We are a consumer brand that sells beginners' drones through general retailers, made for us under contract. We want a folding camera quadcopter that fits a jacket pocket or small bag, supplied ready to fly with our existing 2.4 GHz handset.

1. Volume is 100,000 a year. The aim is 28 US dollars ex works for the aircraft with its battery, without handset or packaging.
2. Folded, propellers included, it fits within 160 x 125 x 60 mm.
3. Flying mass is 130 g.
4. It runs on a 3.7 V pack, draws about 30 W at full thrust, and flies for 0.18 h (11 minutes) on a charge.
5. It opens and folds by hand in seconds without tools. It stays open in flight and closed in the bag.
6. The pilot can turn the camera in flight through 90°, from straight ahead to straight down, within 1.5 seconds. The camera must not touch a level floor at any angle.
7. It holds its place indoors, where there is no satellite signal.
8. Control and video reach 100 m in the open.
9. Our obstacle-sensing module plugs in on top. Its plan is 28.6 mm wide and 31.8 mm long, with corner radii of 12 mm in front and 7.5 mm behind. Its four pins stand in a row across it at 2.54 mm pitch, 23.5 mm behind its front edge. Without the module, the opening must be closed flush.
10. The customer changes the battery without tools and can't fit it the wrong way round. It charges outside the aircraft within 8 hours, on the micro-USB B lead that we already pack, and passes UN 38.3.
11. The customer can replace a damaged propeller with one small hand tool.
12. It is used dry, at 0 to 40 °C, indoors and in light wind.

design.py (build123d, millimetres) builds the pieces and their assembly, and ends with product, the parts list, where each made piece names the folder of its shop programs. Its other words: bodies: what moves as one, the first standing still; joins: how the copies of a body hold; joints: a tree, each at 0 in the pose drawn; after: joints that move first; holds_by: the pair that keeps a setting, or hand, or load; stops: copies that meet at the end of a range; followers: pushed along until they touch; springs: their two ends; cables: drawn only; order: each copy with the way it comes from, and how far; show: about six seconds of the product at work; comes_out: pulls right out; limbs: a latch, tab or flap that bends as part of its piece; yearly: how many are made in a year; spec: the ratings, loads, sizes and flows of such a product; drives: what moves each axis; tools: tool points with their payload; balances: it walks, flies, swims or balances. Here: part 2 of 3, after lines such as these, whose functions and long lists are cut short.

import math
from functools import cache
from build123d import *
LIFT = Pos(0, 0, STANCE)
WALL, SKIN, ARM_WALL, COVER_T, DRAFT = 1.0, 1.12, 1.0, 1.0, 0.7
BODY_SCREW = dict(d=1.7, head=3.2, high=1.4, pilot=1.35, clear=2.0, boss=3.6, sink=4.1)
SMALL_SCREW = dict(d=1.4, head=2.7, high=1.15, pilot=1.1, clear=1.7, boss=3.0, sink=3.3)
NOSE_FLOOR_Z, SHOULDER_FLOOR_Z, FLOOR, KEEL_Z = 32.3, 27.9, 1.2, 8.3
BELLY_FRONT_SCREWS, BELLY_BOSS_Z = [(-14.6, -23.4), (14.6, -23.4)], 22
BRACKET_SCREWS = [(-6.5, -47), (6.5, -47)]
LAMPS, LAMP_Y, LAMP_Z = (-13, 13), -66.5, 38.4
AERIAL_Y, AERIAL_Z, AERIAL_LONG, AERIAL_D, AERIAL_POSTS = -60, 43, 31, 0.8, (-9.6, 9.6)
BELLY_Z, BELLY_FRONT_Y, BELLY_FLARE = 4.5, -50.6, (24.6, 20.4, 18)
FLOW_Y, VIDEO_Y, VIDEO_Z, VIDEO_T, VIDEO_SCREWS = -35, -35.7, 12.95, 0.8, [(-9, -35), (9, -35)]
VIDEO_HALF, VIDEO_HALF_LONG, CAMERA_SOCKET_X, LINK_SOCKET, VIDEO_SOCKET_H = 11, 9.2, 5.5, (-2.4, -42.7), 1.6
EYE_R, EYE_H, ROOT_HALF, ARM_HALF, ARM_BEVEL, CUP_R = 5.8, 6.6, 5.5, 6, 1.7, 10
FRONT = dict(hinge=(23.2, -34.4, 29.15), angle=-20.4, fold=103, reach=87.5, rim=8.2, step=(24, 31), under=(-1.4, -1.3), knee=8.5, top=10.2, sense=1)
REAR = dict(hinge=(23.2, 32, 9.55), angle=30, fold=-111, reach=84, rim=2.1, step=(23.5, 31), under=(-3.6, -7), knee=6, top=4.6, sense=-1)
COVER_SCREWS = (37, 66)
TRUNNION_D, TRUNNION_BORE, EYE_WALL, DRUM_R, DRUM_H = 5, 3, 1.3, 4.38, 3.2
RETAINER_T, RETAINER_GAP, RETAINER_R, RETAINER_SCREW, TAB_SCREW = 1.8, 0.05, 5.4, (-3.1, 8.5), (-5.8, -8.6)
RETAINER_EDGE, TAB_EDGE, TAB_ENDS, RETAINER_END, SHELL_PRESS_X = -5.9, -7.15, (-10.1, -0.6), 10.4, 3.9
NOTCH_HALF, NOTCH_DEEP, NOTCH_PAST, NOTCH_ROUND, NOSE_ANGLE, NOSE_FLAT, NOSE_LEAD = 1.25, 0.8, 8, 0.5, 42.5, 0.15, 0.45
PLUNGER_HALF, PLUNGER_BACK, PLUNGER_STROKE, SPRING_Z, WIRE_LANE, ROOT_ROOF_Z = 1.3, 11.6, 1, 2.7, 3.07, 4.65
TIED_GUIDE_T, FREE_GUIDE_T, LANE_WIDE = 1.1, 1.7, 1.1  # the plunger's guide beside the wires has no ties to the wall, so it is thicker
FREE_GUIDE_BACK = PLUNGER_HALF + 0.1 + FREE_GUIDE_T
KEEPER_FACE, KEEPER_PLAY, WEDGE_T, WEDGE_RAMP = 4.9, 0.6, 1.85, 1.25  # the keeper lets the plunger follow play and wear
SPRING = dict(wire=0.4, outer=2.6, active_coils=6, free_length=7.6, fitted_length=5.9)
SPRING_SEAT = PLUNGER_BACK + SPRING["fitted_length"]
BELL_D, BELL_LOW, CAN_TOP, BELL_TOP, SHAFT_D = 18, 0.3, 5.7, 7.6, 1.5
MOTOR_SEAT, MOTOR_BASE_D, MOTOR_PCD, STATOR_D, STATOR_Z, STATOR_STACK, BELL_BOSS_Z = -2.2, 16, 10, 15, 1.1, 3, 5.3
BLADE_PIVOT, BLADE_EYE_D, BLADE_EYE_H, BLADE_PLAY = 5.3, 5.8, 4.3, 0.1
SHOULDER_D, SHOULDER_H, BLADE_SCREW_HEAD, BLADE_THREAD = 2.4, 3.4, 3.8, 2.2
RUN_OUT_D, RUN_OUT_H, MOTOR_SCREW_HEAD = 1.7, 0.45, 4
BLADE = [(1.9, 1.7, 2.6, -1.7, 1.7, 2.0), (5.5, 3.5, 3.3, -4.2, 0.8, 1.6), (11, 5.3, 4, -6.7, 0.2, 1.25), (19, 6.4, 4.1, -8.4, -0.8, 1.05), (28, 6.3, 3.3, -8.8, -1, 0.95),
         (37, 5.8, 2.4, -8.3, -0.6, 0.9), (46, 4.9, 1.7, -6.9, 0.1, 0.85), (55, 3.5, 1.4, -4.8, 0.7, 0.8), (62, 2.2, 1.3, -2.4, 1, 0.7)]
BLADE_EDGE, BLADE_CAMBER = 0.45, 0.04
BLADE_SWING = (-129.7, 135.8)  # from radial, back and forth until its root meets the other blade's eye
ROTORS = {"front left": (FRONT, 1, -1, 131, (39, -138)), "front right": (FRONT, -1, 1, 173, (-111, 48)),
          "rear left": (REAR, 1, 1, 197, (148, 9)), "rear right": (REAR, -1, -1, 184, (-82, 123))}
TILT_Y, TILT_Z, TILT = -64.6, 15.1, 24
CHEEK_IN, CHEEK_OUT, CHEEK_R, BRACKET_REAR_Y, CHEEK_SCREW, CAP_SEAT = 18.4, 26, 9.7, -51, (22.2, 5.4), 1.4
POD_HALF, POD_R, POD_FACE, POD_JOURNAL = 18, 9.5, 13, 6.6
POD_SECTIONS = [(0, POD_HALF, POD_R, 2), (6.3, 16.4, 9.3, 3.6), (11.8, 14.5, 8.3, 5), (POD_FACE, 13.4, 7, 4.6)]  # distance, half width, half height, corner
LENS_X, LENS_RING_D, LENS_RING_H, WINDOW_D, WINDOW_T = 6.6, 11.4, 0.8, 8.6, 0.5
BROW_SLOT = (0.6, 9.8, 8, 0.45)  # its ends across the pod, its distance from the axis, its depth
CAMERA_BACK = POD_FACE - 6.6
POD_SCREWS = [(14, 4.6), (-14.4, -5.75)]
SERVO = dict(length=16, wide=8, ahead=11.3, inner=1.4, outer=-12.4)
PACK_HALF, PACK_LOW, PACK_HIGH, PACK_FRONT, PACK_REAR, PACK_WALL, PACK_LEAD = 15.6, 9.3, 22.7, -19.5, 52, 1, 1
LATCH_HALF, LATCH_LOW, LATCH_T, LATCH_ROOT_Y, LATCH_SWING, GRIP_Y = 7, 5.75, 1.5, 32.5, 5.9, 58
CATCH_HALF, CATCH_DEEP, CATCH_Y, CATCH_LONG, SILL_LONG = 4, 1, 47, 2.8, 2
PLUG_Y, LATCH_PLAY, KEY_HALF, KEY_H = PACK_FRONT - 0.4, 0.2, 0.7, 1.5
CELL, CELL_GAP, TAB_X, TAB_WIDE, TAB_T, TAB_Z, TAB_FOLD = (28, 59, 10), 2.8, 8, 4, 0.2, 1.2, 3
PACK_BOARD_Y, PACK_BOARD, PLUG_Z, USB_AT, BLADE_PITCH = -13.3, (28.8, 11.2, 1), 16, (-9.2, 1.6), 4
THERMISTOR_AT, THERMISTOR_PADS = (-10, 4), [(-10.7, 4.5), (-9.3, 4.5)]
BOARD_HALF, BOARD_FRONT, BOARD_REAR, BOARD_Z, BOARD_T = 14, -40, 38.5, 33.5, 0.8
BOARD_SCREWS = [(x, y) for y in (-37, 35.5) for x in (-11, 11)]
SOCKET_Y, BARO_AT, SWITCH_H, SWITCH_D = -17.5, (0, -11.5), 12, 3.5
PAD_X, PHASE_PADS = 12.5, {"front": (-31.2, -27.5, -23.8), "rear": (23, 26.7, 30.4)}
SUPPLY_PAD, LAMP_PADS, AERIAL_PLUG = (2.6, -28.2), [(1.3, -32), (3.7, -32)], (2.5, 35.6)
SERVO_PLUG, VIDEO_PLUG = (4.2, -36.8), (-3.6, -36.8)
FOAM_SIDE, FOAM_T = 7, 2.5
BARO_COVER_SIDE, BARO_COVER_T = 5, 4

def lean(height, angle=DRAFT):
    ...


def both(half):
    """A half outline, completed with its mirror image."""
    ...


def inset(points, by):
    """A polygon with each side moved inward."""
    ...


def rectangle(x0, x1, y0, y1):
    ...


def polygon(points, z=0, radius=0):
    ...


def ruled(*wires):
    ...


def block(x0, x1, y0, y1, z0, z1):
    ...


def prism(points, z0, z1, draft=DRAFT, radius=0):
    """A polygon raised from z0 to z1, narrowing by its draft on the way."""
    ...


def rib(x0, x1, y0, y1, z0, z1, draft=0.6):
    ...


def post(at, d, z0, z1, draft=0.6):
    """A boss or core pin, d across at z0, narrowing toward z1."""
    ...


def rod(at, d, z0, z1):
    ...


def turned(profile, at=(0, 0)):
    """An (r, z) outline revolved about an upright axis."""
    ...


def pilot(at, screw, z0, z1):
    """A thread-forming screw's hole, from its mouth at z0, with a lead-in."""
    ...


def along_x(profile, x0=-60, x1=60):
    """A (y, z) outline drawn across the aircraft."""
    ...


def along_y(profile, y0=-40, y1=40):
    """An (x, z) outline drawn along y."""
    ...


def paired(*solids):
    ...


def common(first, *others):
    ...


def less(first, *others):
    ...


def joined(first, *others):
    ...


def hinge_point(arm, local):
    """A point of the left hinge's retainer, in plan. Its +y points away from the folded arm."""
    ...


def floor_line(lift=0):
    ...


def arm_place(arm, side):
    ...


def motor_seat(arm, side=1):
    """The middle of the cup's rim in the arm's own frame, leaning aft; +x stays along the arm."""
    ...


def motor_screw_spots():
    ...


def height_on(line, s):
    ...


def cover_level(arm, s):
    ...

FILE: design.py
@cache
def make_retainer_a():
    """Upper bearing of the rear left and front right hinges."""
    with BuildPart() as plate:
        with BuildSketch():
            Circle(RETAINER_R)
            Polygon((RETAINER_EDGE, RETAINER_END), (RETAINER_EDGE, TAB_ENDS[1]), (TAB_EDGE, TAB_ENDS[1]), (TAB_EDGE, TAB_ENDS[0]), (TAB_SCREW[0] + 1.5, TAB_ENDS[0]),
                    (3.2, -4.2), (4, 3.4), (RETAINER_SCREW[0] + 1.2, RETAINER_END), align=None)
            for at, screw in ((RETAINER_SCREW, BODY_SCREW), (TAB_SCREW, SMALL_SCREW)):
                with Locations(at):
                    Circle(screw["d"] / 2 + 0.08, mode=Mode.SUBTRACT)
            Circle(TRUNNION_D / 2 + 0.1, mode=Mode.SUBTRACT)
        extrude(amount=RETAINER_T)
    return plate.part


@cache
def make_retainer_b():
    with BuildPart() as plate:
        add(make_retainer_a())
        mirror(about=Plane.YZ, mode=Mode.REPLACE)
    return plate.part


@cache
def make_plunger():
    """The detent's plunger, in the arm's frame; one flank of its nose lies flat on the notch's flank."""
    low, high = 0.3 + ARM_WALL, ROOT_ROOF_Z - 0.15
    edge = math.asin(NOTCH_HALF / DRUM_R) - math.radians(NOTCH_PAST)
    tip = DRUM_R * math.cos(edge) - lean(DRUM_R * math.sin(edge) - NOSE_FLAT, NOSE_ANGLE)

    def plan(z, back_by):
        half = [(tip + back_by, NOSE_FLAT), (tip + back_by + lean(PLUNGER_HALF - NOSE_FLAT, NOSE_ANGLE), PLUNGER_HALF), (PLUNGER_BACK, PLUNGER_HALF)]
        return polygon([*half, *[(s, -t) for s, t in half[::-1]]], z)

    with BuildPart() as plunger:
        add(ruled(plan(low, NOSE_LEAD), plan(low + NOSE_LEAD, 0), plan(high, 0)))  # with a lead-in for the drum
        add(block(0, KEEPER_FACE + KEEPER_PLAY, -2, 2, DRUM_H - 0.1, EYE_H), mode=Mode.SUBTRACT)
        chamfer(plunger.faces().sort_by(Axis.Z)[-1].edges().filter_by(Axis.X), 0.3)  # lead-in for the guides
        add(Pos(0, 0, SPRING_Z) * axle(1.5, PLUNGER_BACK - 0.1, SPRING_SEAT - PLUNGER_STROKE))
    return plunger.part


@cache
def make_detent_spring():
    with BuildPart() as spring:
        with BuildSketch():
            Circle(SPRING["outer"] / 2)
            Circle(SPRING["outer"] / 2 - SPRING["wire"], mode=Mode.SUBTRACT)
        extrude(amount=SPRING["fitted_length"])
    return spring.part


# ---------------------------------------------------------------- rotors

def blade_section(row):
    r, y0, z0, y1, z1, thick = row
    middle = Vector(r, (y0 + y1) / 2, (z0 + z1) / 2 + BLADE_CAMBER * (y0 - y1))
    edge = max(BLADE_EDGE, thick - 0.9) / 2
    upper, lower = ([Vector(r, y0, z0 + k * edge), middle + Vector(0, 0, k * thick / 2), Vector(r, y1, z1 + k * edge)] for k in (1, -1))
    return Wire([Edge.make_spline(upper), Edge.make_line(upper[2], lower[2]), Edge.make_spline(lower[::-1]), Edge.make_line(lower[0], upper[0])])


@cache
def make_blade_ccw():
    r, bore, sink, seat = BLADE_EYE_D / 2, SHOULDER_D / 2 + 0.1, BLADE_SCREW_HEAD / 2 + 0.12, SHOULDER_H - 2 * BLADE_PLAY
    with BuildPart() as blade:
        add(Solid.make_loft([blade_section(row) for row in BLADE]))
        add(turned([(0, 0), (r - 0.3, 0), (r, 0.3), (r, BLADE_EYE_H - 0.2), (r - 0.2, BLADE_EYE_H), (0, BLADE_EYE_H)]))
        add(turned([(0, -1), (bore, -1), (bore, seat - 0.2), (bore + 0.2, seat), (sink, seat), (sink, 6), (0, 6)]), mode=Mode.SUBTRACT)
    return blade.part


@cache
def make_blade_cw():
    with BuildPart() as blade:
        add(make_blade_ccw())
        mirror(about=Plane.XZ, mode=Mode.REPLACE)
    return blade.part


BLADE_SCREW = [(0, -BLADE_THREAD), (0.6, -BLADE_THREAD), (0.8, 0.2 - BLADE_THREAD), (0.8, 0), (SHOULDER_D / 2, 0), (SHOULDER_D / 2, SHOULDER_H), (BLADE_SCREW_HEAD / 2, SHOULDER_H), (BLADE_SCREW_HEAD / 2, SHOULDER_H + 0.9),
               (BLADE_SCREW_HEAD / 2 - 0.3, SHOULDER_H + 1.2), (0, SHOULDER_H + 1.2)]


@cache
def make_blade_screw():
    with BuildPart() as screw:
        add(turned(BLADE_SCREW))
        with BuildSketch(Plane.XY.offset(SHOULDER_H + 1.2)):
            RegularPolygon(1.5 / 2, 6, major_radius=False)
        extrude(amount=-1, mode=Mode.SUBTRACT)
    return screw.part


BEARING_Z = (MOTOR_SEAT + 0.1, 3)


@cache
def make_motor_base():
    with BuildPart() as base:
        add(rod((0, 0), MOTOR_BASE_D, MOTOR_SEAT, MOTOR_SEAT + 2.1))
        add([Rot(0, 0, a) * block(3.6, 9, -2.3, 2.3, -3, 1) for a in (60, 180, 300)], mode=Mode.SUBTRACT)
        add(rod((0, 0), 5.4, MOTOR_SEAT, 5))
        add([rod((0, 0), 3.2, -3, 6), *[rod((0, 0), 4, z - 0.2 * (z < 0), z + 2) for z in BEARING_Z], *[rod(p, 1.6, -3, 1) for p in motor_screw_spots()]], mode=Mode.SUBTRACT)
    return base.part


@cache
def make_motor_stator():
    with BuildPart() as stator:
        with BuildSketch(Plane.XY.offset(STATOR_Z)):
            Circle(STATOR_D / 2)
            Circle(STATOR_D / 2 - 0.6, mode=Mode.SUBTRACT)
            with PolarLocations(STATOR_D / 2, 9, 20):
                Rectangle(2, 1, mode=Mode.SUBTRACT)
            with PolarLocations(5, 9):
                Rectangle(4.4, 1.2)
            Circle(3.5)
            Circle(2.7, mode=Mode.SUBTRACT)
        extrude(amount=STATOR_STACK)
        coil = Pos(0, 0, STATOR_Z + STATOR_STACK / 2) * Rot(0, 90, 0) * ruled(polygon(rectangle(-2.1, 2.1, -1.1, 1.1), 3.5, 0.8), polygon(rectangle(-2.4, 2.4, -1.9, 1.9), 6.7, 1.1))
        add([Rot(0, 0, 40 * k) * coil for k in range(9)])
    return stator.part


@cache
def make_motor_bell():
    r = BELL_D / 2
    with BuildPart() as bell:
        add(turned([(0, -3.3), (SHAFT_D / 2, -3.3), (SHAFT_D / 2, 5.1), (1.4, 5.1), (2, 6.4), (r - 1.1, 6.4), (r - 1.1, 5.1), (r - 0.6, 5.1), (r - 0.6, CAN_TOP), (r, CAN_TOP), (r, BELL_TOP - 0.4), (r - 0.4, BELL_TOP),
                    (SHAFT_D / 2, BELL_TOP), (SHAFT_D / 2, BELL_TOP + 1.2), (0.5, BELL_TOP + 1.45), (0, BELL_TOP + 1.45)]))
        with BuildSketch(Plane.XY.offset(6)):
            Circle(r - 1.2)
            Circle(2.3, mode=Mode.SUBTRACT)
            Rectangle(BELL_D, 2.4, mode=Mode.SUBTRACT)
            Rectangle(1.4, BELL_D, mode=Mode.SUBTRACT)
            with Locations((BLADE_PIVOT, 0), (-BLADE_PIVOT, 0)):
                Circle(2, mode=Mode.SUBTRACT)
        extrude(amount=2, mode=Mode.SUBTRACT)
        add([rod((x, 0), 3.2, BELL_BOSS_Z, 7) for x in (BLADE_PIVOT, -BLADE_PIVOT)])
        add([rod((x, 0), 1.6, 5, 9) for x in (BLADE_PIVOT, -BLADE_PIVOT)], mode=Mode.SUBTRACT)
        add([rod((x, 0), RUN_OUT_D, BELL_TOP - RUN_OUT_H, 9) for x in (BLADE_PIVOT, -BLADE_PIVOT)], mode=Mode.SUBTRACT)  # room for the screws' plain necks
        add(turned([(0.55, -2.55), (1, -2.55), (1, -2.2), (0.55, -2.2)]), mode=Mode.SUBTRACT)
    return bell.part


@cache
def make_motor_can():
    with BuildPart() as can:
        add(turned([(BELL_D / 2 - 0.6, BELL_LOW), (BELL_D / 2, BELL_LOW), (BELL_D / 2, CAN_TOP), (BELL_D / 2 - 0.6, CAN_TOP)]))
    return can.part


@cache
def make_motor_magnets():
    with BuildPart() as magnets:
        low, high = STATOR_Z - 0.3, STATOR_Z + STATOR_STACK + 0.3
        add(turned([(STATOR_D / 2 + 0.2, low), (BELL_D / 2 - 0.6, low), (BELL_D / 2 - 0.6, high), (STATOR_D / 2 + 0.2, high)]))
        add([Rot(0, 0, 30 * k) * block(7, 8.1, -0.3, 0.3, 0, 6) for k in range(12)], mode=Mode.SUBTRACT)
    return magnets.part


@cache
def make_motor_bearing():
    with BuildPart() as bearing:
        add(turned([(0.77, 0), (1.1, 0), (1.1, 0.15), (1.7, 0.15), (1.7, 0), (2, 0), (2, 2), (1.7, 2), (1.7, 1.85), (1.1, 1.85), (1.1, 2), (0.77, 2)]))
    return bearing.part


@cache
def make_motor_clip():
    with BuildPart() as clip:
        add(turned([(0.55, -2.52), (1.5, -2.52), (1.5, -2.22), (0.55, -2.22)]))
        add(block(0, 2, -0.4, 0.4, -3, -2), mode=Mode.SUBTRACT)
    return clip.part


# ---------------------------------------------------------------- camera
# Bracket, caps and pod are drawn about the tilt axis (x), with z forward and y up.

TILT_PLACE = LIFT * Location((0, TILT_Y, TILT_Z), (90, 0, 0))
POD_PLACE = TILT_PLACE * Rot(TILT, 0, 0)
BRACKET_DEEP = BRACKET_REAR_Y - TILT_Y


def axle(d, x0, x1):
    return Solid.make_cylinder(d / 2, x1 - x0, Plane((x0, 0, 0), x_dir=(0, 0, 1), z_dir=(1, 0, 0)))


def wheel(x0, x1, r, edge, way):
    """Half a disc about the tilt axis with bevelled edges, ahead of it (way 1) or behind it."""
    whole = Rot(0, 90, 0) * turned([(0, x0), (r - edge, x0), (r, x0 + edge), (r, x1 - edge), (r - edge, x1), (0, x1)])
    return common(whole, prism(rectangle(x0, x1, -r - 1, r + 1), 0, way * (r + 1), 1))


def cheek_rear(wall=0):
    """The fixed half of the left cheek, or its hollow."""
    r, deep = CHEEK_R - wall, BRACKET_DEEP - wall
    x0, x1 = CHEEK_IN - 2 * (wall == 0) + wall, CHEEK_OUT - wall
    body = joined(wheel(x0, x1, r, 0.9 - wall / 2, -1), prism(rectangle(x0 + 0.02, x1 - 0.02, -1.6 + wall, r - 0.02), 0, -deep, 1, 1.3 - wall))
    return body if wall else less(body, prism(rectangle(-CHEEK_IN, CHEEK_IN, -20, 20), 0, -20, 0.6))


def bracket_holes():
    return [(x, CHEEK_R, TILT_Y - y) for x, y in BRACKET_SCREWS]


@cache
def make_camera_bracket():
    x, y = CHEEK_SCREW
    with BuildPart() as bracket:
        add(paired(cheek_rear()))
        add(block(-CHEEK_IN - 0.6, CHEEK_IN + 0.6, -1.35, CHEEK_R - 0.3, -BRACKET_DEEP, -BRACKET_DEEP + WALL))
        add(rib(-10, 10, CHEEK_R - 1.25, CHEEK_R + 0.03, -BRACKET_DEEP + WALL, -BRACKET_DEEP - 6.4))
        under_nose = [(height_on(floor_line(), TILT_Y - z) - TILT_Z - 0.1, z, by) for z, by in ((0, 0), (-BRACKET_DEEP, 0.14))]  # fins lead a knock into the chassis
        add(paired(ruled(*[polygon(rectangle(CHEEK_IN + 0.05 + by, CHEEK_IN + 1.45 - by, CHEEK_R - 0.6, top), z) for top, z, by in under_nose])))
        add(paired(cheek_rear(1)), mode=Mode.SUBTRACT)
        add(axle(POD_JOURNAL + 0.25, -CHEEK_IN - 1.5, CHEEK_IN + 1.5), mode=Mode.SUBTRACT)
        # Bosses for the caps, the fork that holds the servo's horn, holes for screws and for the leads' plugs
        add(paired(post((x, y), SMALL_SCREW["boss"] + 0.2, -BRACKET_DEEP + 0.5, 0)))
        add(paired(pilot((x, y), SMALL_SCREW, 0, -5)), mode=Mode.SUBTRACT)
        add([common(rib(-CHEEK_OUT + 0.6, -CHEEK_IN - 0.6, k * 1.04, k * 2.15, -BRACKET_DEEP, -3.6), cheek_rear(0.5).mirror(Plane.YZ)) for k in (1, -1)])
        add(prism(rectangle(CHEEK_IN + 1.3, CHEEK_OUT - 1.3, -0.2, 3.3), -BRACKET_DEEP - 1, -BRACKET_DEEP + 1.5, 0, 0.5), mode=Mode.SUBTRACT)
        add([Pos(p) * Rot(90, 0, 0) * rod((0, 0), BODY_SCREW["clear"], -1, 3) for p in bracket_holes()], mode=Mode.SUBTRACT)
        add([prism(rectangle(x - 3.2, x + 3.2, 0.8, 6.6), -BRACKET_DEEP - 1, -BRACKET_DEEP + 1.5, 0, 1) for x in (-12.6, -4.2, 4.2, 12.6)], mode=Mode.SUBTRACT)  # air to the video board
    return bracket.part


@cache
def make_left_cheek_cap():
    with BuildPart() as cap:
        add(wheel(CHEEK_IN, CHEEK_OUT, CHEEK_R, 0.9, 1))
        add(wheel(CHEEK_IN + 1.15, CHEEK_OUT - 1.15, CHEEK_R - 1, 0.4, 1), mode=Mode.SUBTRACT)
        add(axle(POD_JOURNAL + 0.25, CHEEK_IN - 1, CHEEK_IN + 1.5), mode=Mode.SUBTRACT)
        inside = wheel(CHEEK_IN + 0.5, CHEEK_OUT - 0.5, CHEEK_R - 0.5, 0.65, 1)
        add(common(post(CHEEK_SCREW, 6.1, 11, 0), inside))
        add([post(CHEEK_SCREW, SMALL_SCREW["sink"] + 0.25, 11, CAP_SEAT), rod(CHEEK_SCREW, SMALL_SCREW["clear"], -1, 5)], mode=Mode.SUBTRACT)
        tongue = rib(CHEEK_IN + 1.5, CHEEK_OUT - 1.5, -8.5, -7.2, 7, -1.2)  # keeps it from turning
        add(less(tongue, less(block(0, 40, -12, 0, 0.5, 12), inside)))
    return cap.part


@cache
def make_right_cheek_cap():
    with BuildPart() as cap:
        add(make_left_cheek_cap())
        mirror(about=Plane.YZ, mode=Mode.REPLACE)
    return cap.part


def snout(wall=0):
    rows = [(min(z, POD_FACE - wall) - (0.6 * wall if k == 2 else 0), w - wall * (0.6 if k == 3 else 1), h - wall * (0.6 if k == 3 else 1), r - wall * 0.8) for k, (z, w, h, r) in enumerate(POD_SECTIONS)]
    return ruled(*[polygon(rectangle(-w, w, -h, h), z, r) for z, w, h, r in rows])


def brow_slot(grow=0):
    """The slot in the brow over the lens, open to the front, or what lies a wall inside it."""
    x0, x1, start, deep = BROW_SLOT
    brow = [(z, h) for z, _, h, _ in POD_SECTIONS]
    floor = [(height_on(brow, z) - deep - grow, z) for z in (start, POD_SECTIONS[2][0])]
    return along_x([(POD_R + 1, start - 0.3 - 3 * grow), *floor, (floor[1][0] - 0.3, POD_FACE + 1), (POD_R + 1, POD_FACE + 1)], x0 - 1.5 * grow, x1 + grow)


def half_journals(way):
    return common(axle(POD_JOURNAL, -CHEEK_IN - 1.3, CHEEK_IN + 1.3), block(-30, 30, -9, 9, 0, way * 9))


@cache
def make_pod_front():
    lens = (LENS_X, 0)
    with BuildPart() as pod:
        add([snout(), half_journals(1)])
        add(prism(rectangle(-11.5, -2, 6, POD_R + 0.4), 0, 11.2, 2, 0.9))  # raised panel on the brow
        add(turned([(0, POD_FACE - 0.3), (LENS_RING_D / 2 + 0.2, POD_FACE - 0.3), (LENS_RING_D / 2 - 0.4, POD_FACE + LENS_RING_H), (0, POD_FACE + LENS_RING_H)], lens))
        add([less(snout(1), brow_slot(1)), axle(POD_JOURNAL - 2, -25, 25)], mode=Mode.SUBTRACT)
        add([rod(lens, WINDOW_D + 0.2, POD_FACE + 0.1, 16), rod(lens, 5, 10.5, 16)], mode=Mode.SUBTRACT)
        add([post((x, 0), d, POD_FACE + 0.1, POD_FACE - 0.3, 30) for x, d in ((-7.4, 7.4), (-1.5, 2.8))], mode=Mode.SUBTRACT)  # blind lenses
        add(rib(-11.4, 0.4, -4.1, 4.1, POD_FACE - 0.6, SERVO["ahead"] + 0.03))  # seat of the servo
        # Cradles of servo and camera, screw bosses
        inside = snout(0.5)
        for k in (1, -1):
            add([common(rib(x - 0.7, x + 0.7, k * (SERVO["wide"] / 2 + 0.03), k * 10, 14, 3), inside) for x in (-10, -1)])
            add(common(rib(LENS_X - 2.5, LENS_X + 2.5, k * 4.03, k * 5.3, 14, CAMERA_BACK - 0.5), inside))
        for x0, x1 in ((SERVO["inner"] + 0.03, LENS_X - 4.03), (LENS_X + 4.03, LENS_X + 5.3)):  # the inner one is the servo's end stop too
            add(common(rib(x0, x1, -2.5, 2.5, 14, CAMERA_BACK - 0.5), inside))
        for at in POD_SCREWS:
            add(common(post(at, SMALL_SCREW["boss"] + 0.4, 13, 0), inside))
            add(pilot(at, SMALL_SCREW, 0, 5), mode=Mode.SUBTRACT)
        add(brow_slot(), mode=Mode.SUBTRACT)
    return pod.part


def pod_well(at, grow):
    return post(at, SMALL_SCREW["sink"] + 0.2 + 2 * grow, -11, -1.1 + 1.1 * grow / 0.9)


def well_notch(at, grow=0):
    """Opens a well's thin lip toward the pod's rim."""
    (x, y), lip = at, abs(at[1]) + SMALL_SCREW["sink"] / 2 + 1.1
    return rib(x - 1.4 - grow, x + 1.4 + grow, *sorted((y, math.copysign(12, y))), -11, grow - math.sqrt(POD_R ** 2 - lip ** 2))


@cache
def make_pod_back():
    inside = wheel(-POD_HALF + 0.5, POD_HALF - 0.5, POD_R - 0.5, 1, -1)
    with BuildPart() as pod:
        add([wheel(-POD_HALF, POD_HALF, POD_R, 1.2, -1), half_journals(-1)])
        add([wheel(-POD_HALF + SKIN, POD_HALF - SKIN, POD_R - 1, 0.8, -1), axle(POD_JOURNAL - 2, -25, 25)], mode=Mode.SUBTRACT)
        # Screw wells, and ribs that press servo and camera home
        for at in POD_SCREWS:
            add(less(common(pod_well(at, 0.9), inside), axle(POD_JOURNAL - 2, -25, 25)))
            add([pod_well(at, 0), well_notch(at), rod(at, SMALL_SCREW["clear"], -2, 1)], mode=Mode.SUBTRACT)
        add([common(rib(x - 0.65, x + 0.65, -3.5, 3.5, -10, SERVO["ahead"] - SERVO["length"] - 0.03), inside) for x in (-9, -1)])
        add(less(post((LENS_X, 2.4), 2.2, -10, CAMERA_BACK - 0.03), less(block(-20, 20, -12, 12, -12, 0), inside)))
    return pod.part


@cache
def make_camera_window():
    with BuildPart() as window:
        Cylinder(WINDOW_D / 2, WINDOW_T, align=(Align.CENTER, Align.CENTER, Align.MIN))
    return window.part


@cache
def make_camera_module():
    """An 8 x 8 sensor block with its lens barrel; the barrel's face lies on z = 0."""
    with BuildPart() as camera:
        add([block(-4, 4, -4, 4, -5.6, -2.6), rod((0, 0), 6.6, -2.7, 0)])
        add(post((0, 0), 3.6, 0.1, -0.6, 55), mode=Mode.SUBTRACT)
    return camera.part


@cache
def make_servo_case():
    half, rear = SERVO["wide"] / 2, SERVO["ahead"] - SERVO["length"]
    with BuildPart() as case:
        add(block(SERVO["outer"], SERVO["inner"], -half, half, rear, SERVO["ahead"]))
        fillet(case.edges().filter_by(Axis.X), 0.6)
        add(axle(6, SERVO["outer"] - 2.8, SERVO["outer"] + 0.1))
        add([axle(3.1, SERVO["outer"] - 3, SERVO["outer"]), axle(5, SERVO["outer"] - 1.5, SERVO["outer"] + 0.1)], mode=Mode.SUBTRACT)
    return case.part


@cache
def make_servo_output():
    """Output gear and shaft with the one-armed horn, which points aft."""
    with BuildPart() as output:
        add([axle(4.8, SERVO["outer"] - 1.45, SERVO["outer"] + 0.05), axle(3, -16, SERVO["outer"]), axle(4.2, -22.2, -15.4), block(-22.2, -20.4, -1.1, 1.1, -7.4, 0)])
    return output.part


# ---------------------------------------------------------------- battery

PACK_SEAM_Z = PACK_HIGH - PACK_WALL


def pack_outline(wall, z):
    """The end walls, which take the push and the knocks, are a fifth thicker."""
    return polygon(inset(rectangle(-PACK_HALF, PACK_HALF, PACK_FRONT + wall / 5, PACK_REAR - wall / 5), wall + lean(PACK_SEAM_Z - z, 0.55)), z, 1.5 - wall)


def pack_body(wall=0):
    """The tray's outer body with its chamfered nose, or its hollow."""
    lead = PACK_LEAD + 1.42 * wall
    nose = along_x([(PACK_FRONT - 1, PACK_LOW + lead + 1), (PACK_FRONT + lead + 1, PACK_LOW - 1), (PACK_FRONT - 1, PACK_LOW - 1)])
    return less(ruled(pack_outline(wall, PACK_LOW + wall), pack_outline(wall, PACK_SEAM_Z)), nose)


def pack_port(grow=0):
    """A notch in the tray's front wall for the power socket, the micro-USB B plug and the charge lamp's light."""
    return prism(rectangle(USB_AT[0] - 4.2 - grow, 4.7 + grow, PACK_FRONT - 2 - grow, PACK_FRONT + 2 + grow), PACK_HIGH + 1, PLUG_Z - 2.1 - grow)


def latch_gap(half):
    """The room between the tray's floor and the latch, which widens aft."""
    taper, top = lean(PACK_REAR - LATCH_ROOT_Y, 0.55), LATCH_LOW + LATCH_T
    far = GRIP_Y + 20
    return along_x([(LATCH_ROOT_Y + 0.5, top), (LATCH_ROOT_Y, top + 0.5), (LATCH_ROOT_Y, PACK_LOW - taper - 0.5), (LATCH_ROOT_Y + 0.5, PACK_LOW - taper), (PACK_REAR - 0.4, PACK_LOW),
                    (PACK_REAR - 0.4, PACK_SEAM_Z - 0.3), (far, PACK_SEAM_Z - 0.3), (far, top - lean(far - LATCH_ROOT_Y, 0.55))], -half, half)


def grip_ribs(z, way):
    """Ridges for thumb and finger on the battery's tail."""
    return [along_x([(y - 0.55, z - way * 0.1), (y - 0.2, z + way * 0.5), (y + 0.2, z + way * 0.5), (y + 0.55, z - way * 0.1)], 1.5 - LATCH_HALF, LATCH_HALF - 1.5) for y in (GRIP_Y - 0.9 - 1.7 * k for k in range(4))]


@cache
def make_battery_tray():
    hook = BELLY_Z + 1 - CATCH_DEEP
    with BuildPart() as tray:
        add(pack_body())
        add([pack_body(PACK_WALL), pack_port()], mode=Mode.SUBTRACT)
        add(rib(-KEY_HALF, KEY_HALF, PACK_FRONT + 1.5, PACK_FRONT + 10, PACK_LOW + 0.3, PACK_LOW - KEY_H, 2))  # key: upside down, which would swap the poles, it doesn't go in
        for y in (PACK_BOARD_Y - PACK_BOARD[2] - 1.25, PACK_BOARD_Y + 0.05):  # grooves for the board, which floor, lid and side walls hold within 0.1
            add(paired(rib(13.6, PACK_HALF - 0.55, y, y + 1.2, PACK_LOW + 0.5, PLUG_Z + 2, 0.55)))
        # Latch: tongue, gussets at its root, hook with a lead-in, and thumb pad
        add(less(prism(rectangle(-LATCH_HALF, LATCH_HALF, LATCH_ROOT_Y - 1.5, GRIP_Y), PACK_LOW + 0.2, LATCH_LOW, 0.6, 1), latch_gap(PACK_HALF)))
        gusset = along_x([(LATCH_ROOT_Y - 13, PACK_LOW + 0.2), (LATCH_ROOT_Y - 1.4, LATCH_LOW + 0.3), (LATCH_ROOT_Y - 1, LATCH_LOW + 0.3), (LATCH_ROOT_Y - 1, PACK_LOW + 0.2)])
        add([common(gusset, rib(x - 0.7, x + 0.7, 0, PACK_REAR, PACK_LOW + 0.3, LATCH_LOW)) for x in (-4, 4)])
        add(along_x([(CATCH_Y - CATCH_LONG, LATCH_LOW + 0.1), (CATCH_Y - 0.5, hook), (CATCH_Y, hook), (CATCH_Y + 0.02, LATCH_LOW + 0.1)], -CATCH_HALF, CATCH_HALF))
        add(grip_ribs(LATCH_LOW, -1))
    return tray.part


@cache
def make_battery_lid():
    with BuildPart() as lid:
        add(ruled(pack_outline(0, PACK_SEAM_Z), polygon(inset(rectangle(-PACK_HALF, PACK_HALF, PACK_FRONT, PACK_REAR), 0.05), PACK_HIGH, 1.45)))
        add(along_x([(PACK_FRONT - 0.1, PACK_HIGH - 0.42), (PACK_FRONT + 1.2, PACK_HIGH + 0.08), (PACK_FRONT - 0.1, PACK_HIGH + 0.08)]), mode=Mode.SUBTRACT)  # lead-in
        add(prism(rectangle(-LATCH_HALF, LATCH_HALF, PACK_REAR - 2, GRIP_Y), PACK_SEAM_Z, PACK_HIGH, 0, 1))  # finger tab, opposite the thumb pad
        add(grip_ribs(PACK_HIGH, 1))
        add(paired(*[rib(PACK_HALF - PACK_WALL - 1.1, PACK_HALF - PACK_WALL - 0.08, y, y + 10, PACK_SEAM_Z + 0.3, PACK_SEAM_Z - 0.8, 3) for y in (-8, 32)]))  # locating tongues
    return lid.part


@cache
def make_cell():
    """The pouch has 1.4 of room to swell. Its two flat tabs leave the seal side by side, and are folded up on the board's lands."""
    with BuildPart() as cell:
        Box(*CELL, align=(Align.CENTER, Align.MIN, Align.MIN))
        fillet(cell.edges().filter_by(Axis.Y), 1.5)
        tab = [(0.1, TAB_Z), (-CELL_GAP, TAB_Z), (-CELL_GAP, TAB_Z + TAB_FOLD), (TAB_T - CELL_GAP, TAB_Z + TAB_FOLD), (TAB_T - CELL_GAP, TAB_Z + TAB_T), (0.1, TAB_Z + TAB_T)]
        add(paired(along_x(tab, TAB_X - TAB_WIDE / 2, TAB_X + TAB_WIDE / 2)))
    return cell.part


@cache
def make_thermistor():
    """A film thermistor, taped on the pouch."""
    with BuildPart() as sensor:
        Box(3.6, 6, 0.5, align=(Align.CENTER, Align.MIN, Align.MIN))
    return sensor.part


@cache
def make_battery_board():
    with BuildPart() as board:
        Box(*PACK_BOARD, align=(Align.CENTER, Align.CENTER, Align.MIN))
    return board.part


@cache
def make_power_socket():
    """Two-way blade socket, standing on z = 0, with a funnel before each slot."""
    x = BLADE_PITCH / 2
    with BuildPart() as socket:
        add(block(-4.4, 4.4, -2, 2, 0, 5))
        add(paired(ruled(*[polygon(rectangle(x - wide, x + wide, -high, high), z) for wide, high, z in ((0.3, 1.5, 1), (0.3, 1.5, 4.2), (0.9, 1.8, 5))])), mode=Mode.SUBTRACT)
    return socket.part


@cache
def make_power_plug():
    """Its mate: two pointed blades with solder tails, in a body that is grooved for the hanger."""
    with BuildPart() as plug:
        add([block(-4, 4, -3.1, 0, -2, 2), block(-5, 5, -1.6, -0.1, -2, 2), block(-5, 5, -4.2, -3.1, -2, 2)])
        blade = [Wire.make_polygon([(BLADE_PITCH / 2 + x, y, z) for x, z in rectangle(-wide, wide, -high, high)]) for wide, high, y in ((0.3, 1.2, -6.2), (0.3, 1.2, 3.5), (0.1, 0.8, 4.1))]
        add(paired(ruled(*blade)))
    return plug.part


# ---------------------------------------------------------------- electronics

@cache
def make_flight_board():
    with BuildPart() as board:
        with BuildSketch():
            with Locations((0, (BOARD_FRONT + BOARD_REAR) / 2)):
                RectangleRounded(2 * BOARD_HALF, BOARD_REAR - BOARD_FRONT, 1)
            with Locations(*BOARD_SCREWS):
                Circle(SMALL_SCREW["clear"] / 2, mode=Mode.SUBTRACT)
        extrude(amount=BOARD_T)
    return board.part


@cache
def make_switch_body():
    with BuildPart() as body:
        add([block(-3, 3, -3, 3, 0, 3.5), *[block(-4.5, 4.5, y - 0.35, y + 0.35, 0, 0.3) for y in (-2.25, 2.25)]])
        add(rod((0, 0), 3.7, 2.45, 4), mode=Mode.SUBTRACT)
    return body.part


@cache
def make_switch_plunger():
    with BuildPart() as plunger:
        add(rod((0, 0), SWITCH_D, 2.7, SWITCH_H))
        chamfer(plunger.faces().sort_by(Axis.Z)[-1].edges(), 0.15)
    return plunger.part


@cache
def make_port_socket():
    """Four ways at 2.54 pitch."""
    with BuildPart() as socket:
        add(block(-5.3, 5.3, -1.27, 1.27, 0, 8.5))
        add([block(x - 0.45, x + 0.45, -0.45, 0.45, 2.5, 9) for x in (2.54 * (k - 1.5) for k in range(4))], mode=Mode.SUBTRACT)
    return socket.part


@cache
def make_video_board():
    """Shield and link socket on top; the front camera's socket underneath, open to the front."""
    x, y = LINK_SOCKET[0], LINK_SOCKET[1] - VIDEO_Y
    with BuildPart() as module:
        add([block(-VIDEO_HALF, VIDEO_HALF, -VIDEO_HALF_LONG, VIDEO_HALF_LONG, 0, VIDEO_T), block(-6, 6, -4.5, 5.5, 0.7, 2.4)])
        add([block(x - 3, x + 3, y - 1.5, y + 1.5, 0.7, VIDEO_T + VIDEO_SOCKET_H), block(CAMERA_SOCKET_X - 3.5, CAMERA_SOCKET_X + 3.5, -VIDEO_HALF_LONG, 3.4 - VIDEO_HALF_LONG, 0.1, -VIDEO_SOCKET_H)])
        add([rod((x, y - VIDEO_Y), SMALL_SCREW["clear"], -1, 2) for x, y in VIDEO_SCREWS], mode=Mode.SUBTRACT)
    return module.part


@cache
def make_aerial():
    """The quarter-wave end of a coaxial lead. It lies across the nose, 20 ahead of the board's copper."""
    with BuildPart() as aerial:
        add(axle(AERIAL_D, -AERIAL_LONG / 2, AERIAL_LONG / 2))
    return aerial.part


@cache
def make_foam_pad():
    with BuildPart() as pad:
        Box(FOAM_SIDE, FOAM_SIDE, FOAM_T, align=(Align.CENTER, Align.CENTER, Align.MIN))
    return pad.part


@cache
def make_barometer_cover():
    """Open-cell foam that keeps draught and light off the barometer. It gives over the sensor and is stuck to the board round it, clear of the vent."""
    with BuildPart() as cover:
        Box(BARO_COVER_SIDE, BARO_COVER_SIDE, BARO_COVER_T, align=(Align.CENTER, Align.CENTER, Align.MIN))
    return cover.part


@cache
def make_lamp():
    with BuildPart() as lamp:
        add([turned([(0, 0), (1.9, 0), (1.9, 1), (1.5, 1), (1.5, 3.7), (0, 3.7)]), Pos(0, 0, 3.66) * Solid.make_sphere(1.49), block(-1.5, 1.5, -0.25, 0.25, -4, 0.1)])
    return lamp.part


@cache
def make_screw(d, length, head, high, tip):
    """A pan head with a cross recess; the shank points to -z."""
    with BuildPart() as screw:
        add(turned([(0, -length), (d / 2 - tip * 0.5, -length), (d / 2, tip - length), (d / 2, 0), (head / 2, 0), (head / 2, high * 0.58), (head * 0.34, high), (0, high)]))
        add([Rot(0, 0, a) * along_y([(-head * 0.28, high + 0.1), (0, high * 0.25), (head * 0.28, high + 0.1)], -0.2, 0.2) for a in (0, 90)], mode=Mode.SUBTRACT)
    return screw.part


@cache
def make_motor_screw():
    """Its wide collar spreads the load on the arm's web."""
    with BuildPart() as screw:
        add([make_screw(1.6, 3, 2.8, 1.2, 0.2), rod((0, 0), MOTOR_SCREW_HEAD, 0, 0.3)])
    return screw.part


def make_tapping_screw(kind, length):
    return make_screw(kind["d"], length, kind["head"], kind["high"], 0.8 * kind["d"])


# ---------------------------------------------------------------- places

SIDES = (-1, 1)
BOARD_TOP = BOARD_Z + BOARD_T
CELL_PLACE = LIFT * Pos(0, PACK_BOARD_Y + CELL_GAP, PACK_LOW + PACK_WALL)
PACK_BOARD_PLACE = LIFT * Location((0, PACK_BOARD_Y, PLUG_Z), (90, 0, 0))
UP, DOWN, AHEAD, AFT = [0, 0, 1], [0, 0, -1], [0, -1, 0], [0, 1, 0]
UPSIDE_DOWN = Rot(180, 0, 0)


def spot(place, *point):
    return [round(v, 3) for v in (place * Pos(*point)).position]


def heading(place, *way):
    return [round(v, 5) for v in (place * Pos(*way)).position - place.position]

def arm_heading(name):
    arm, side = ROTORS[name][:2]
    return 90 - side * (90 - arm["angle"])


def motor_place(name):
    arm, side = ROTORS[name][:2]
    return arm_place(arm, side) * motor_seat(arm, side)


def bell_place(name):
    return motor_place(name) * Rot(0, 0, ROTORS[name][3] - arm_heading(name))


def pivot_place(name, k):
    return bell_place(name) * Pos(BLADE_PIVOT * (1 - 2 * k), 0, BELL_TOP)


def blade_place(name, k):
    return pivot_place(name, k) * Pos(0, 0, BLADE_PLAY) * Rot(0, 0, ROTORS[name][4][k] - ROTORS[name][3])


def retainer_place(name):
    arm, side = ROTORS[name][:2]
    x, y, z = arm["hinge"]
    return LIFT * Location((side * x, y, z + EYE_H + RETAINER_GAP), 180 if arm is FRONT else 0)


def retainer_screw_place(name, local):
    arm, side = ROTORS[name][:2]
    x, y = hinge_point(arm, local)
    return LIFT * Pos(side * x, y, arm["hinge"][2] + EYE_H + RETAINER_GAP + RETAINER_T)


def cover_screw_places(name):
    arm, side = ROTORS[name][:2]
    return [arm_place(arm, side) * Pos(s, 0, cover_level(arm, s) + 1.5) * UPSIDE_DOWN for s in COVER_SCREWS]


BELLY_SCREWS = [*[(x, y, BELLY_BOSS_Z - 1) for x, y in BELLY_FRONT_SCREWS], *[(*p, KEEL_Z - 1.25) for p in both([hinge_point(REAR, RETAINER_SCREW)])]]

# ---------------------------------------------------------------- wiring


def way(body, corners, radius, place=LIFT):
    """Points and directions along straight runs whose corners are rounded."""
    p = [Vector(spot(place, *c)) for c in corners]
    runs = [(b - a).normalized() for a, b in zip(p, p[1:])]
    points = [(p[0], runs[0])]
    for corner, a, b in zip(p[1:], runs, runs[1:]):
        back = max(radius * math.tan(math.radians(a.get_angle(b)) / 2), 0.8)
        points += [(corner - a * back, a), (corner + b * back, b)]
    points.append((p[-1], runs[-1]))
    kept = [q for k, q in enumerate(points) if k == 0 or (q[0] - points[k - 1][0]).length > 0.25]
    return [[body, [round(v, 3) for v in at], [round(v, 4) for v in to]] for at, to in kept]


def phase_wire(name, k):
    """From the winding along the channel, past the plunger, up through the trunnion and in a slack loop to its pad, from above."""
    arm, side = ROTORS[name][:2]
    (x, y, z), t, reach, bend = arm["hinge"], 0.74 * (k - 1), arm["reach"], 2.4
    hand, level = arm["sense"], DRUM_H + 0.45 + 0.7 * k
    top = motor_seat(arm) * Pos(-5.9, hand * t, 0.2)
    foot_of_cup = motor_seat(arm) * Pos(-5.9, hand * t, -5.5)
    beside = [(s, hand * (3.2 + t), cover_level(arm, s) + 4.1) for s in (COVER_SCREWS[1] + 3, COVER_SCREWS[0] - 3)]
    by_guide = FREE_GUIDE_BACK + LANE_WIDE / 2
    past_plunger = [(s, hand * u, level) for s, u in ((22, WIRE_LANE), (PLUNGER_BACK + 3.6, WIRE_LANE), (PLUNGER_BACK + 1, by_guide), (4.4, by_guide), (2, WIRE_LANE / 2.1))]
    in_arm = [tuple(top.position), tuple(foot_of_cup.position), (reach - 11, *tuple(foot_of_cup.position)[1:]), *beside, *past_plunger]
    pad, lane = PHASE_PADS["front" if arm is FRONT else "rear"][k], y + t
    over = z + 10.9 + (0.74 * k if arm is FRONT else 0)
    rise = [(x, lane, z + 8.2), (x, lane, over)]
    if arm is FRONT:
        onward = [(x - 2.2, y - 5.6, over), (PAD_X, y - 5.2, over), (PAD_X, pad, over), (PAD_X, pad, BOARD_TOP)]
    else:
        onward = [(16.6, y - 4 + 1.3 * t, over), (16.6, y - 4 + 1.3 * t, 25.5), (16.2, pad - 3.4, 32), (16.2, pad - 3.4, 38.4), (PAD_X, pad, 38.4), (PAD_X, pad, BOARD_TOP)]
    return [*way(f"{name} arm", [(s, side * u, h) for s, u, h in in_arm], bend, arm_place(arm, side)), *way("frame", [(side * a, b, c) for a, b, c in rise + onward], bend)]


def pod_lead(start, lane, onward):
    """Out through the left trunnion, through the cheek and into the belly."""
    through_cheek = [(18, TILT_Y, TILT_Z + lane), (21.1, TILT_Y, TILT_Z + lane), (21.1, BRACKET_REAR_Y - 4, TILT_Z + 1.6 + lane), (21.1, BRACKET_REAR_Y + 3, TILT_Z + 1.6 + lane)]
    return [*way("camera", [*start, (11, lane, 0)], 3, POD_PLACE), *way("frame", through_cheek + onward, 3)]


def servo_wire(k):
    lane, x, pin = 0.5 + 0.55 * k, 2.4 + 0.55 * k, (SERVO_PLUG[0] + k, SERVO_PLUG[1])
    return pod_lead([(SERVO["inner"], lane, 0)], lane, [(6, BRACKET_REAR_Y + 3, 18 + lane), (x, -42.4, 19 + lane), (x, -42.4, 41.9), (*pin, 41.9), (*pin, PLUG_TOP)])


def wire(d, colour, through):
    return {"d": d, "finish": f"{colour} plastic", "through": through}


def thermistor_wire(pad):
    x, y, top = pad[0], PACK_BOARD_Y + CELL_GAP + THERMISTOR_AT[1], PACK_LOW + PACK_WALL + CELL[2] + 0.25
    return way("battery", [(x, y, top), (x, PACK_BOARD_Y + 1.6, top), (x, PACK_BOARD_Y, PLUG_Z + pad[1])], 1)


PLUG_TOP, CAMERA_SOCKET_Z = BOARD_TOP + 3, VIDEO_Z - VIDEO_SOCKET_H / 2
# Rails. VBAT: the cell, 3.7 V, through a 20 A fuse, its protection switch (which opens at 20 A at the least), the blade socket and plug and two 18 AWG leads to the main switch.
# VAUX: VSW behind a 0.75 A resettable fuse, 0.6 A, for video board, servo, lamps and port.
# VLOGIC: VBAT behind a small transistor that opens and closes with the main switch.
# +3V3: a regulator on VLOGIC, 0.05 A, for processor, inertial sensor, barometer and receiver. +3V3_ESC: another, 0.03 A, for the motors' controllers.
# Each motor: its own three-phase bridge, shunt and controller on the flight board, three 28 AWG wires, 1.2 A in hover, limited to 3.2 A; back EMF is sensed on the same wires.
# Servo: three wires to its socket on the flight board, brown to GND, red to VAUX, orange to the signal. Lamps: two wires each from a transistor on the flight board. Aerial: a coaxial lead to its U.FL socket.
# Cameras: a many-core lead each to the video board, which has a four-core lead to the flight board; each lead is one cable here
# Stop: on the button the processor opens both switches, which cuts motors, controllers and its own supply. Pulling the battery isolates all.
CABLES = [
    *[wire(0.7, colour, phase_wire(name, k)) for name in ROTORS for k, colour in enumerate(("red", "black", "blue"))],
    *[wire(2, colour, way("frame", [(s * BLADE_PITCH / 2, PLUG_Y - 5.5, PLUG_Z + 1.2), (s * SUPPLY_PAD[0], SUPPLY_PAD[1] - 7, 23.5), (s * SUPPLY_PAD[0], SUPPLY_PAD[1], BOARD_Z)], 6))
      for s, colour in ((-1, "red"), (1, "black"))],  # their bow lets the plug into its hanger from below
    *[wire(0.3, "black", thermistor_wire(pad)) for pad in THERMISTOR_PADS],
    wire(0.9, "grey", way("frame", [(*AERIAL_PLUG, BOARD_TOP + 1.9), (6.6, 30, BOARD_TOP + 1.9), (6.6, 20, 38.3), (6.6, -42, 38.3), (6.6, -50, AERIAL_Z), (20, -53, AERIAL_Z), (20, AERIAL_Y, AERIAL_Z), (AERIAL_LONG / 2, AERIAL_Y, AERIAL_Z)], 3)),
    *[wire(0.6, colour, way("frame", [(lamp + s * d, LAMP_Y + 4, LAMP_Z), (lamp + s * d, -57.5, LAMP_Z), (s * (8.2 + d * 0.4), -50, 39.5), (s * (8.2 + d * 0.4), -38, 40.3), (s * x, y, 40.3), (s * x, y, BOARD_TOP)], 2.2))
      for s, lamp in zip(SIDES, LAMPS) for (x, y), d, colour in zip(LAMP_PADS, (-1.2, 1.2), ("yellow", "white"))],
    *[wire(0.5, colour, servo_wire(k)) for k, colour in zip((-1, 0, 1), ("orange", "red", "brown"))],
    wire(0.9, "black", pod_lead([(LENS_X, -0.8, CAMERA_BACK), (LENS_X, -0.8, 0)], -0.8,
                                [(17, BRACKET_REAR_Y + 2.8, 15.9), (12, BRACKET_REAR_Y + 2.6, CAMERA_SOCKET_Z), (CAMERA_SOCKET_X, BRACKET_REAR_Y + 2.6, CAMERA_SOCKET_Z), (CAMERA_SOCKET_X, VIDEO_Y - VIDEO_HALF_LONG, CAMERA_SOCKET_Z)])),
    wire(0.6, "black", way("frame", [(0, FLOW_Y + 4, 10.4), (0, FLOW_Y + 7, 10.4), (0, FLOW_Y + 7, VIDEO_Z)], 2)),
    wire(1, "grey", way("frame", [(*LINK_SOCKET, VIDEO_Z + VIDEO_T + VIDEO_SOCKET_H), (*LINK_SOCKET, 41.95), (VIDEO_PLUG[0], VIDEO_PLUG[1] + 0.4, 41.95), (VIDEO_PLUG[0], VIDEO_PLUG[1] + 0.4, PLUG_TOP)], 3.1)),
]

# ---------------------------------------------------------------- product

MOTOR = "brushless outrunner motor 1503, 2750 KV, 3.7 V, 3.2 A, shaft 1.5"
SERVO_UNIT = "micro servo 2 g, 3.7 V, 0.02 N m, 200:1 plastic gears"
SWITCH_UNIT = "tactile switch 6 x 6 x 12, surface mount, 1.6 N"
ORANGE, BLACK = "#ff5f1f plastic", "#2c2c32 plastic"
NAMES = list(ROTORS)
HANDS = {hand: [n for n in NAMES if ROTORS[n][2] == hand] for hand in (1, -1)}
RETAINER_A, RETAINER_B = ("front right", "rear left"), ("front left", "rear right")


def copies(piece, first, count=1):
    return [f"{piece}-{first + k}" for k in range(count)]


def own(name, piece, count=1):
    """One rotor's copies of a piece that all four have."""
    return copies(piece, NAMES.index(name) * count + 1, count)


def arm_copy(name):
    return f"{name.capitalize()} arm-1"


def cover_copy(name):
    return f"{name.capitalize()} cover-1" if "front" in name else f"Rear arm cover-{NAMES.index(name) - 1}"


def retainer_copy(name):
    return f"Retainer A-{RETAINER_A.index(name) + 1}" if name in RETAINER_A else f"Retainer B-{RETAINER_B.index(name) + 1}"


def blade_copy(name, k):
    hand = ROTORS[name][2]
    return f"Blade {'CCW' if hand > 0 else 'CW'}-{2 * HANDS[hand].index(name) + k + 1}"


def motor_fixed(name):
    return [*own(name, "Motor base"), *own(name, "Motor stator"), *own(name, "Motor bearing", 2)]


def motor_turning(name):
    return [*own(name, "Motor bell"), *own(name, "Motor can"), *own(name, "Motor magnets"), *own(name, "Motor clip")]


def wrapped(angle):
    return (angle + 180) % 360 - 180


def fold_angle(name):
    return ROTORS[name][0]["fold"] * ROTORS[name][1]


def blade_turns(name, wanted):
    """The pivots' values that set each blade at an angle to its own radius."""
    hub, blades = ROTORS[name][3:]
    return {f"{name} blade {k + 1}": round(wanted[k] - wrapped(blades[k] - hub - 180 * k), 1) for k in (0, 1)}


def stowed(name, turns=0):
    """The hub across the arm, both blades laid back along it and splayed away from the fuselage."""
    arm, side, hand, hub, _ = ROTORS[name]
    lie = arm_heading(name) + 180 + arm["sense"] * side * (12 if arm is FRONT else 17)
    return {f"{name} rotor": round(wrapped(lie - 90 - hub) + 360 * turns * hand, 1), **blade_turns(name, (90, -90))}


def before_folding(name):
    behind = name.replace("front", "rear")
    return {**stowed(name), **({**stowed(behind), f"{behind} fold": fold_angle(behind)} if behind != name else {})}


def rotor_joints(name):
    arm, side = ROTORS[name][:2]
    axis = heading(motor_place(name), 0, 0, 1)
    return [{"name": f"{name} fold", "type": "hinge", "on": "frame", "moves": f"{name} arm", "at": spot(arm_place(arm, side), 0, 0, EYE_H / 2), "axis": UP,
             "range": sorted((0, fold_angle(name))), "after": before_folding(name), "holds_by": [*own(name, "Plunger"), "Chassis-1"], "lifted": True},
            {"name": f"{name} detent", "type": "slide", "on": f"{name} arm", "moves": f"{name} plunger", "at": spot(arm_place(arm, side), (KEEPER_FACE + PLUNGER_BACK) / 2, 0, SPRING_Z),
             "axis": heading(arm_place(arm, side), 1, 0, 0), "range": [0, PLUNGER_STROKE]},
            {"name": f"{name} rotor", "type": "hinge", "on": f"{name} arm", "moves": f"{name} rotor", "at": spot(motor_place(name), 0, 0, 2), "axis": axis},
            *[{"name": f"{name} blade {k + 1}", "type": "hinge", "on": f"{name} rotor", "moves": f"{name} blade {k + 1}", "at": spot(pivot_place(name, k), 0, 0, 1.7), "axis": axis,
               "range": [blade_turns(name, (end, end))[f"{name} blade {k + 1}"] for end in sorted(ROTORS[name][2] * v for v in BLADE_SWING)],
               "after": {j: v for j, v in blade_turns(name, (0, 0)).items() if j != f"{name} blade {k + 1}"}, "holds_by": "load"} for k in (0, 1)]]  # spin swings them out


def detent_spring(name):
    place = arm_place(*ROTORS[name][:2])
    return {"copy": own(name, "Detent spring")[0], "from": [f"{name} arm", spot(place, SPRING_SEAT, 0, SPRING_Z)], "to": [f"{name} plunger", spot(place, PLUNGER_BACK, 0, SPRING_Z)]}


def put(names, side=None, travel=15):
    return {"put": names, **({"from": side, "travel": travel} if side else {})}


def arm_steps(name):
    axis = heading(motor_place(name), 0, 0, 1)
    along = heading(arm_place(*ROTORS[name][:2]), 1, 0, 0)
    return [{"group": f"{name} detent", "steps": [put(own(name, "Plunger")), put(own(name, "Detent spring"), along)]},
            {"group": name, "steps": [put([arm_copy(name)]), put(motor_fixed(name) + motor_turning(name), axis), put(own(name, "Motor screw", 3), [-v for v in axis]),
                                      put([f"@{name} detent"], DOWN), put([cover_copy(name)], DOWN), put(own(name, "Cover screw", 2), DOWN)]}]


def moulded(folder, material, finish, **more):
    return {"folder": folder, "material": material, "finish": finish, **more}


def tapped(at, z0, z1):
    return {"male": False, "d": 1.6, "pitch": 0.35, "from": [*at, z0], "to": [*at, z1]}


SIGHT, BEHIND = heading(POD_PLACE, 0, 0, 1), heading(POD_PLACE, 0, 0, -1)
ALL = lambda each: {joint: value for name in NAMES for joint, value in each(name).items()}

product = {
    "name": "Folding camera quadcopter",
    "yearly": 100000,
    "pieces": {
        "Top shell": moulded("top_shell", "ABS", ORANGE),
        "Chassis": moulded("chassis", "ABS", ORANGE),
        "Port cover": moulded("port_cover", "ABS", ORANGE),
        "Button": moulded("button", "ABS", BLACK),
        "Nose lens": moulded("nose_lens", "PC", "#3a3c44 plastic"),  # smoked, and lets the lamps through
        "Belly cover": moulded("belly", "ABS", BLACK),
        **{f"{name.capitalize()} arm": moulded(f"{name.replace(' ', '_')}_arm", "ABS", BLACK) for name in NAMES},
        "Front left cover": moulded("front_left_cover", "ABS", BLACK),
        "Front right cover": moulded("front_right_cover", "ABS", BLACK),
        "Rear arm cover": moulded("rear_arm_cover", "ABS", BLACK),
        "Retainer A": moulded("retainer_a", "acetal (POM)", BLACK),
        "Retainer B": moulded("retainer_b", "acetal (POM)", BLACK),
        "Plunger": moulded("plunger", "acetal (POM)", "white plastic"),
        "Detent spring": {"folder": "detent_spring", "material": "spring steel", "finish": "steel"},
        "Blade CCW": moulded("blade_ccw", "PA6", "#3a3a44 plastic"),
        "Blade CW": moulded("blade_cw", "PA6", "#3a3a44 plastic"),
        "Blade screw": {"folder": "blade_screw", "material": "cold-heading steel C10C", "finish": "nickel", "threads": [{"male": True, "d": 1.6, "pitch": 0.35, "from": [0, 0, -0.35], "to": [0, 0, -BLADE_THREAD]}]},
        "Camera bracket": moulded("camera_bracket", "ABS", BLACK),
        "Left cheek cap": moulded("left_cheek_cap", "ABS", BLACK),
        "Right cheek cap": moulded("right_cheek_cap", "ABS", BLACK),
        "Pod front": moulded("pod_front", "ABS", BLACK),
        "Pod back": moulded("pod_back", "ABS", BLACK),
        "Camera window": {"folder": "camera_window", "material": "PC", "finish": "clear"},
        "Battery tray": moulded("battery_tray", "PC-ABS V0", BLACK),
        "Battery lid": moulded("battery_lid", "PC-ABS V0", BLACK),
        "Foam pad": {"folder": "foam_pad", "material": "foam", "finish": "black foam"},
        "Barometer cover": {"folder": "barometer_cover", "material": "foam", "finish": "black foam"},
        "Flight board": {"folder": "flight_board", "material": "FR4", "finish": "green"},
        "Battery board": {"folder": "battery_board", "material": "FR4", "finish": "green"},
        "Motor base": {"bought": MOTOR, "material": "aluminium 6061", "finish": "black anodised", "grams": 0.8, "threads": [tapped(p, MOTOR_SEAT, MOTOR_SEAT + 2.1) for p in motor_screw_spots()]},
        "Motor stator": {"bought": MOTOR, "material": "copper on silicon steel", "finish": "copper", "grams": 2.3},
        "Motor bearing": {"bought": MOTOR, "material": "bearing steel", "finish": "steel", "grams": 0.12},
        "Motor bell": {"bought": MOTOR, "material": "aluminium 6061", "finish": "black anodised", "grams": 0.5, "threads": [tapped((x, 0), BELL_TOP - RUN_OUT_H, BELL_BOSS_Z) for x in (BLADE_PIVOT, -BLADE_PIVOT)]},  # with its steel shaft
        "Motor can": {"bought": MOTOR, "material": "steel", "finish": "nickel", "grams": 1.2},
        "Motor magnets": {"bought": MOTOR, "material": "NdFeB", "finish": "nickel", "grams": 0.8},
        "Motor clip": {"bought": MOTOR, "material": "spring steel", "finish": "steel", "grams": 0.01},
        "Servo case": {"bought": SERVO_UNIT, "material": "PA6", "finish": "black plastic", "grams": 1.9},
        "Servo output": {"bought": SERVO_UNIT, "material": "acetal", "finish": "white plastic", "grams": 0.2},
        "Front camera": {"bought": "camera module 8 x 8, HD, 2.8 V, with lead", "material": "LCP and glass", "finish": "black plastic", "grams": 0.4},
        "Flow camera": {"bought": "camera module 8 x 8, VGA optical flow, 2.8 V, with lead", "material": "LCP and glass", "finish": "black plastic", "grams": 0.4},
        "Video board": {"bought": "Wi-Fi video module 2.4 GHz for two cameras, with printed aerial, 3.7 V, 1 W", "material": "FR4", "finish": "green", "grams": 1.6},
        "Cell": {"bought": "lithium polymer pouch cell 102859, 3.7 V, 1800 mAh, 15 C, with tabs", "material": "foil pouch, lithium polymer", "finish": "silver foil", "grams": 29},
        "Thermistor": {"bought": "film thermistor NTC 10k, with leads", "material": "polyimide", "finish": "amber plastic", "grams": 0.02},
        "Power socket": {"bought": "blade socket, 2 ways, 15 A", "material": "PA6 and brass", "finish": "black plastic", "grams": 0.35},
        "Power plug": {"bought": "blade plug, 2 ways, 15 A", "material": "PA6 and brass", "finish": "black plastic", "grams": 0.35},
        "Switch body": {"bought": SWITCH_UNIT, "material": "PA6", "finish": "black plastic", "grams": 0.25},
        "Switch plunger": {"bought": SWITCH_UNIT, "material": "acetal", "finish": "grey plastic", "grams": 0.12},
        "Port socket": {"bought": "pin socket 1 x 4, pitch 2.54", "material": "PA6 and brass", "finish": "black plastic", "grams": 0.3},
        "Aerial": {"bought": "whip aerial 2.4 GHz, 31 mm, on a 120 mm coaxial lead with U.FL plug", "material": "tinned copper", "finish": "white plastic", "grams": 0.05},
        "Lamp": {"bought": "LED 3", "finish": "clear"},
        "Motor screw": {"bought": "collar head screw M1.6 x 3, collar 4, cross recess, with nylon patch", "material": "steel", "finish": "zinc steel", "grams": 0.11,
                        "threads": [{"male": True, "d": 1.6, "pitch": 0.35, "from": [0, 0, 0], "to": [0, 0, -3]}]},  # driven dry, to 0.04 N m: 13 MPa on the web
        "Cover screw": {"bought": "TAPPING 1.4x5"},
        "Small screw": {"bought": "TAPPING 1.4x5"},
        "Body screw": {"bought": "TAPPING 1.7x5"},
    },
    "bodies": {
        "frame": [],
        **{f"{name} arm": [arm_copy(name), cover_copy(name), *motor_fixed(name), *own(name, "Motor screw", 3), *own(name, "Cover screw", 2), *own(name, "Detent spring")] for name in NAMES},
        **{f"{name} plunger": own(name, "Plunger") for name in NAMES},
        **{f"{name} rotor": [*motor_turning(name), *own(name, "Blade screw", 2)] for name in NAMES},
        **{f"{name} blade {k + 1}": [blade_copy(name, k)] for name in NAMES for k in (0, 1)},
        "camera": ["Pod front-1", "Pod back-1", "Camera window-1", "Front camera-1", "Servo case-1", *copies("Small screw", 1, 2)],
        "button": ["Button-1", "Switch plunger-1"],
        "battery": ["Battery tray-1", "Battery lid-1", "Cell-1", "Thermistor-1", "Battery board-1", "Power socket-1"],
    },
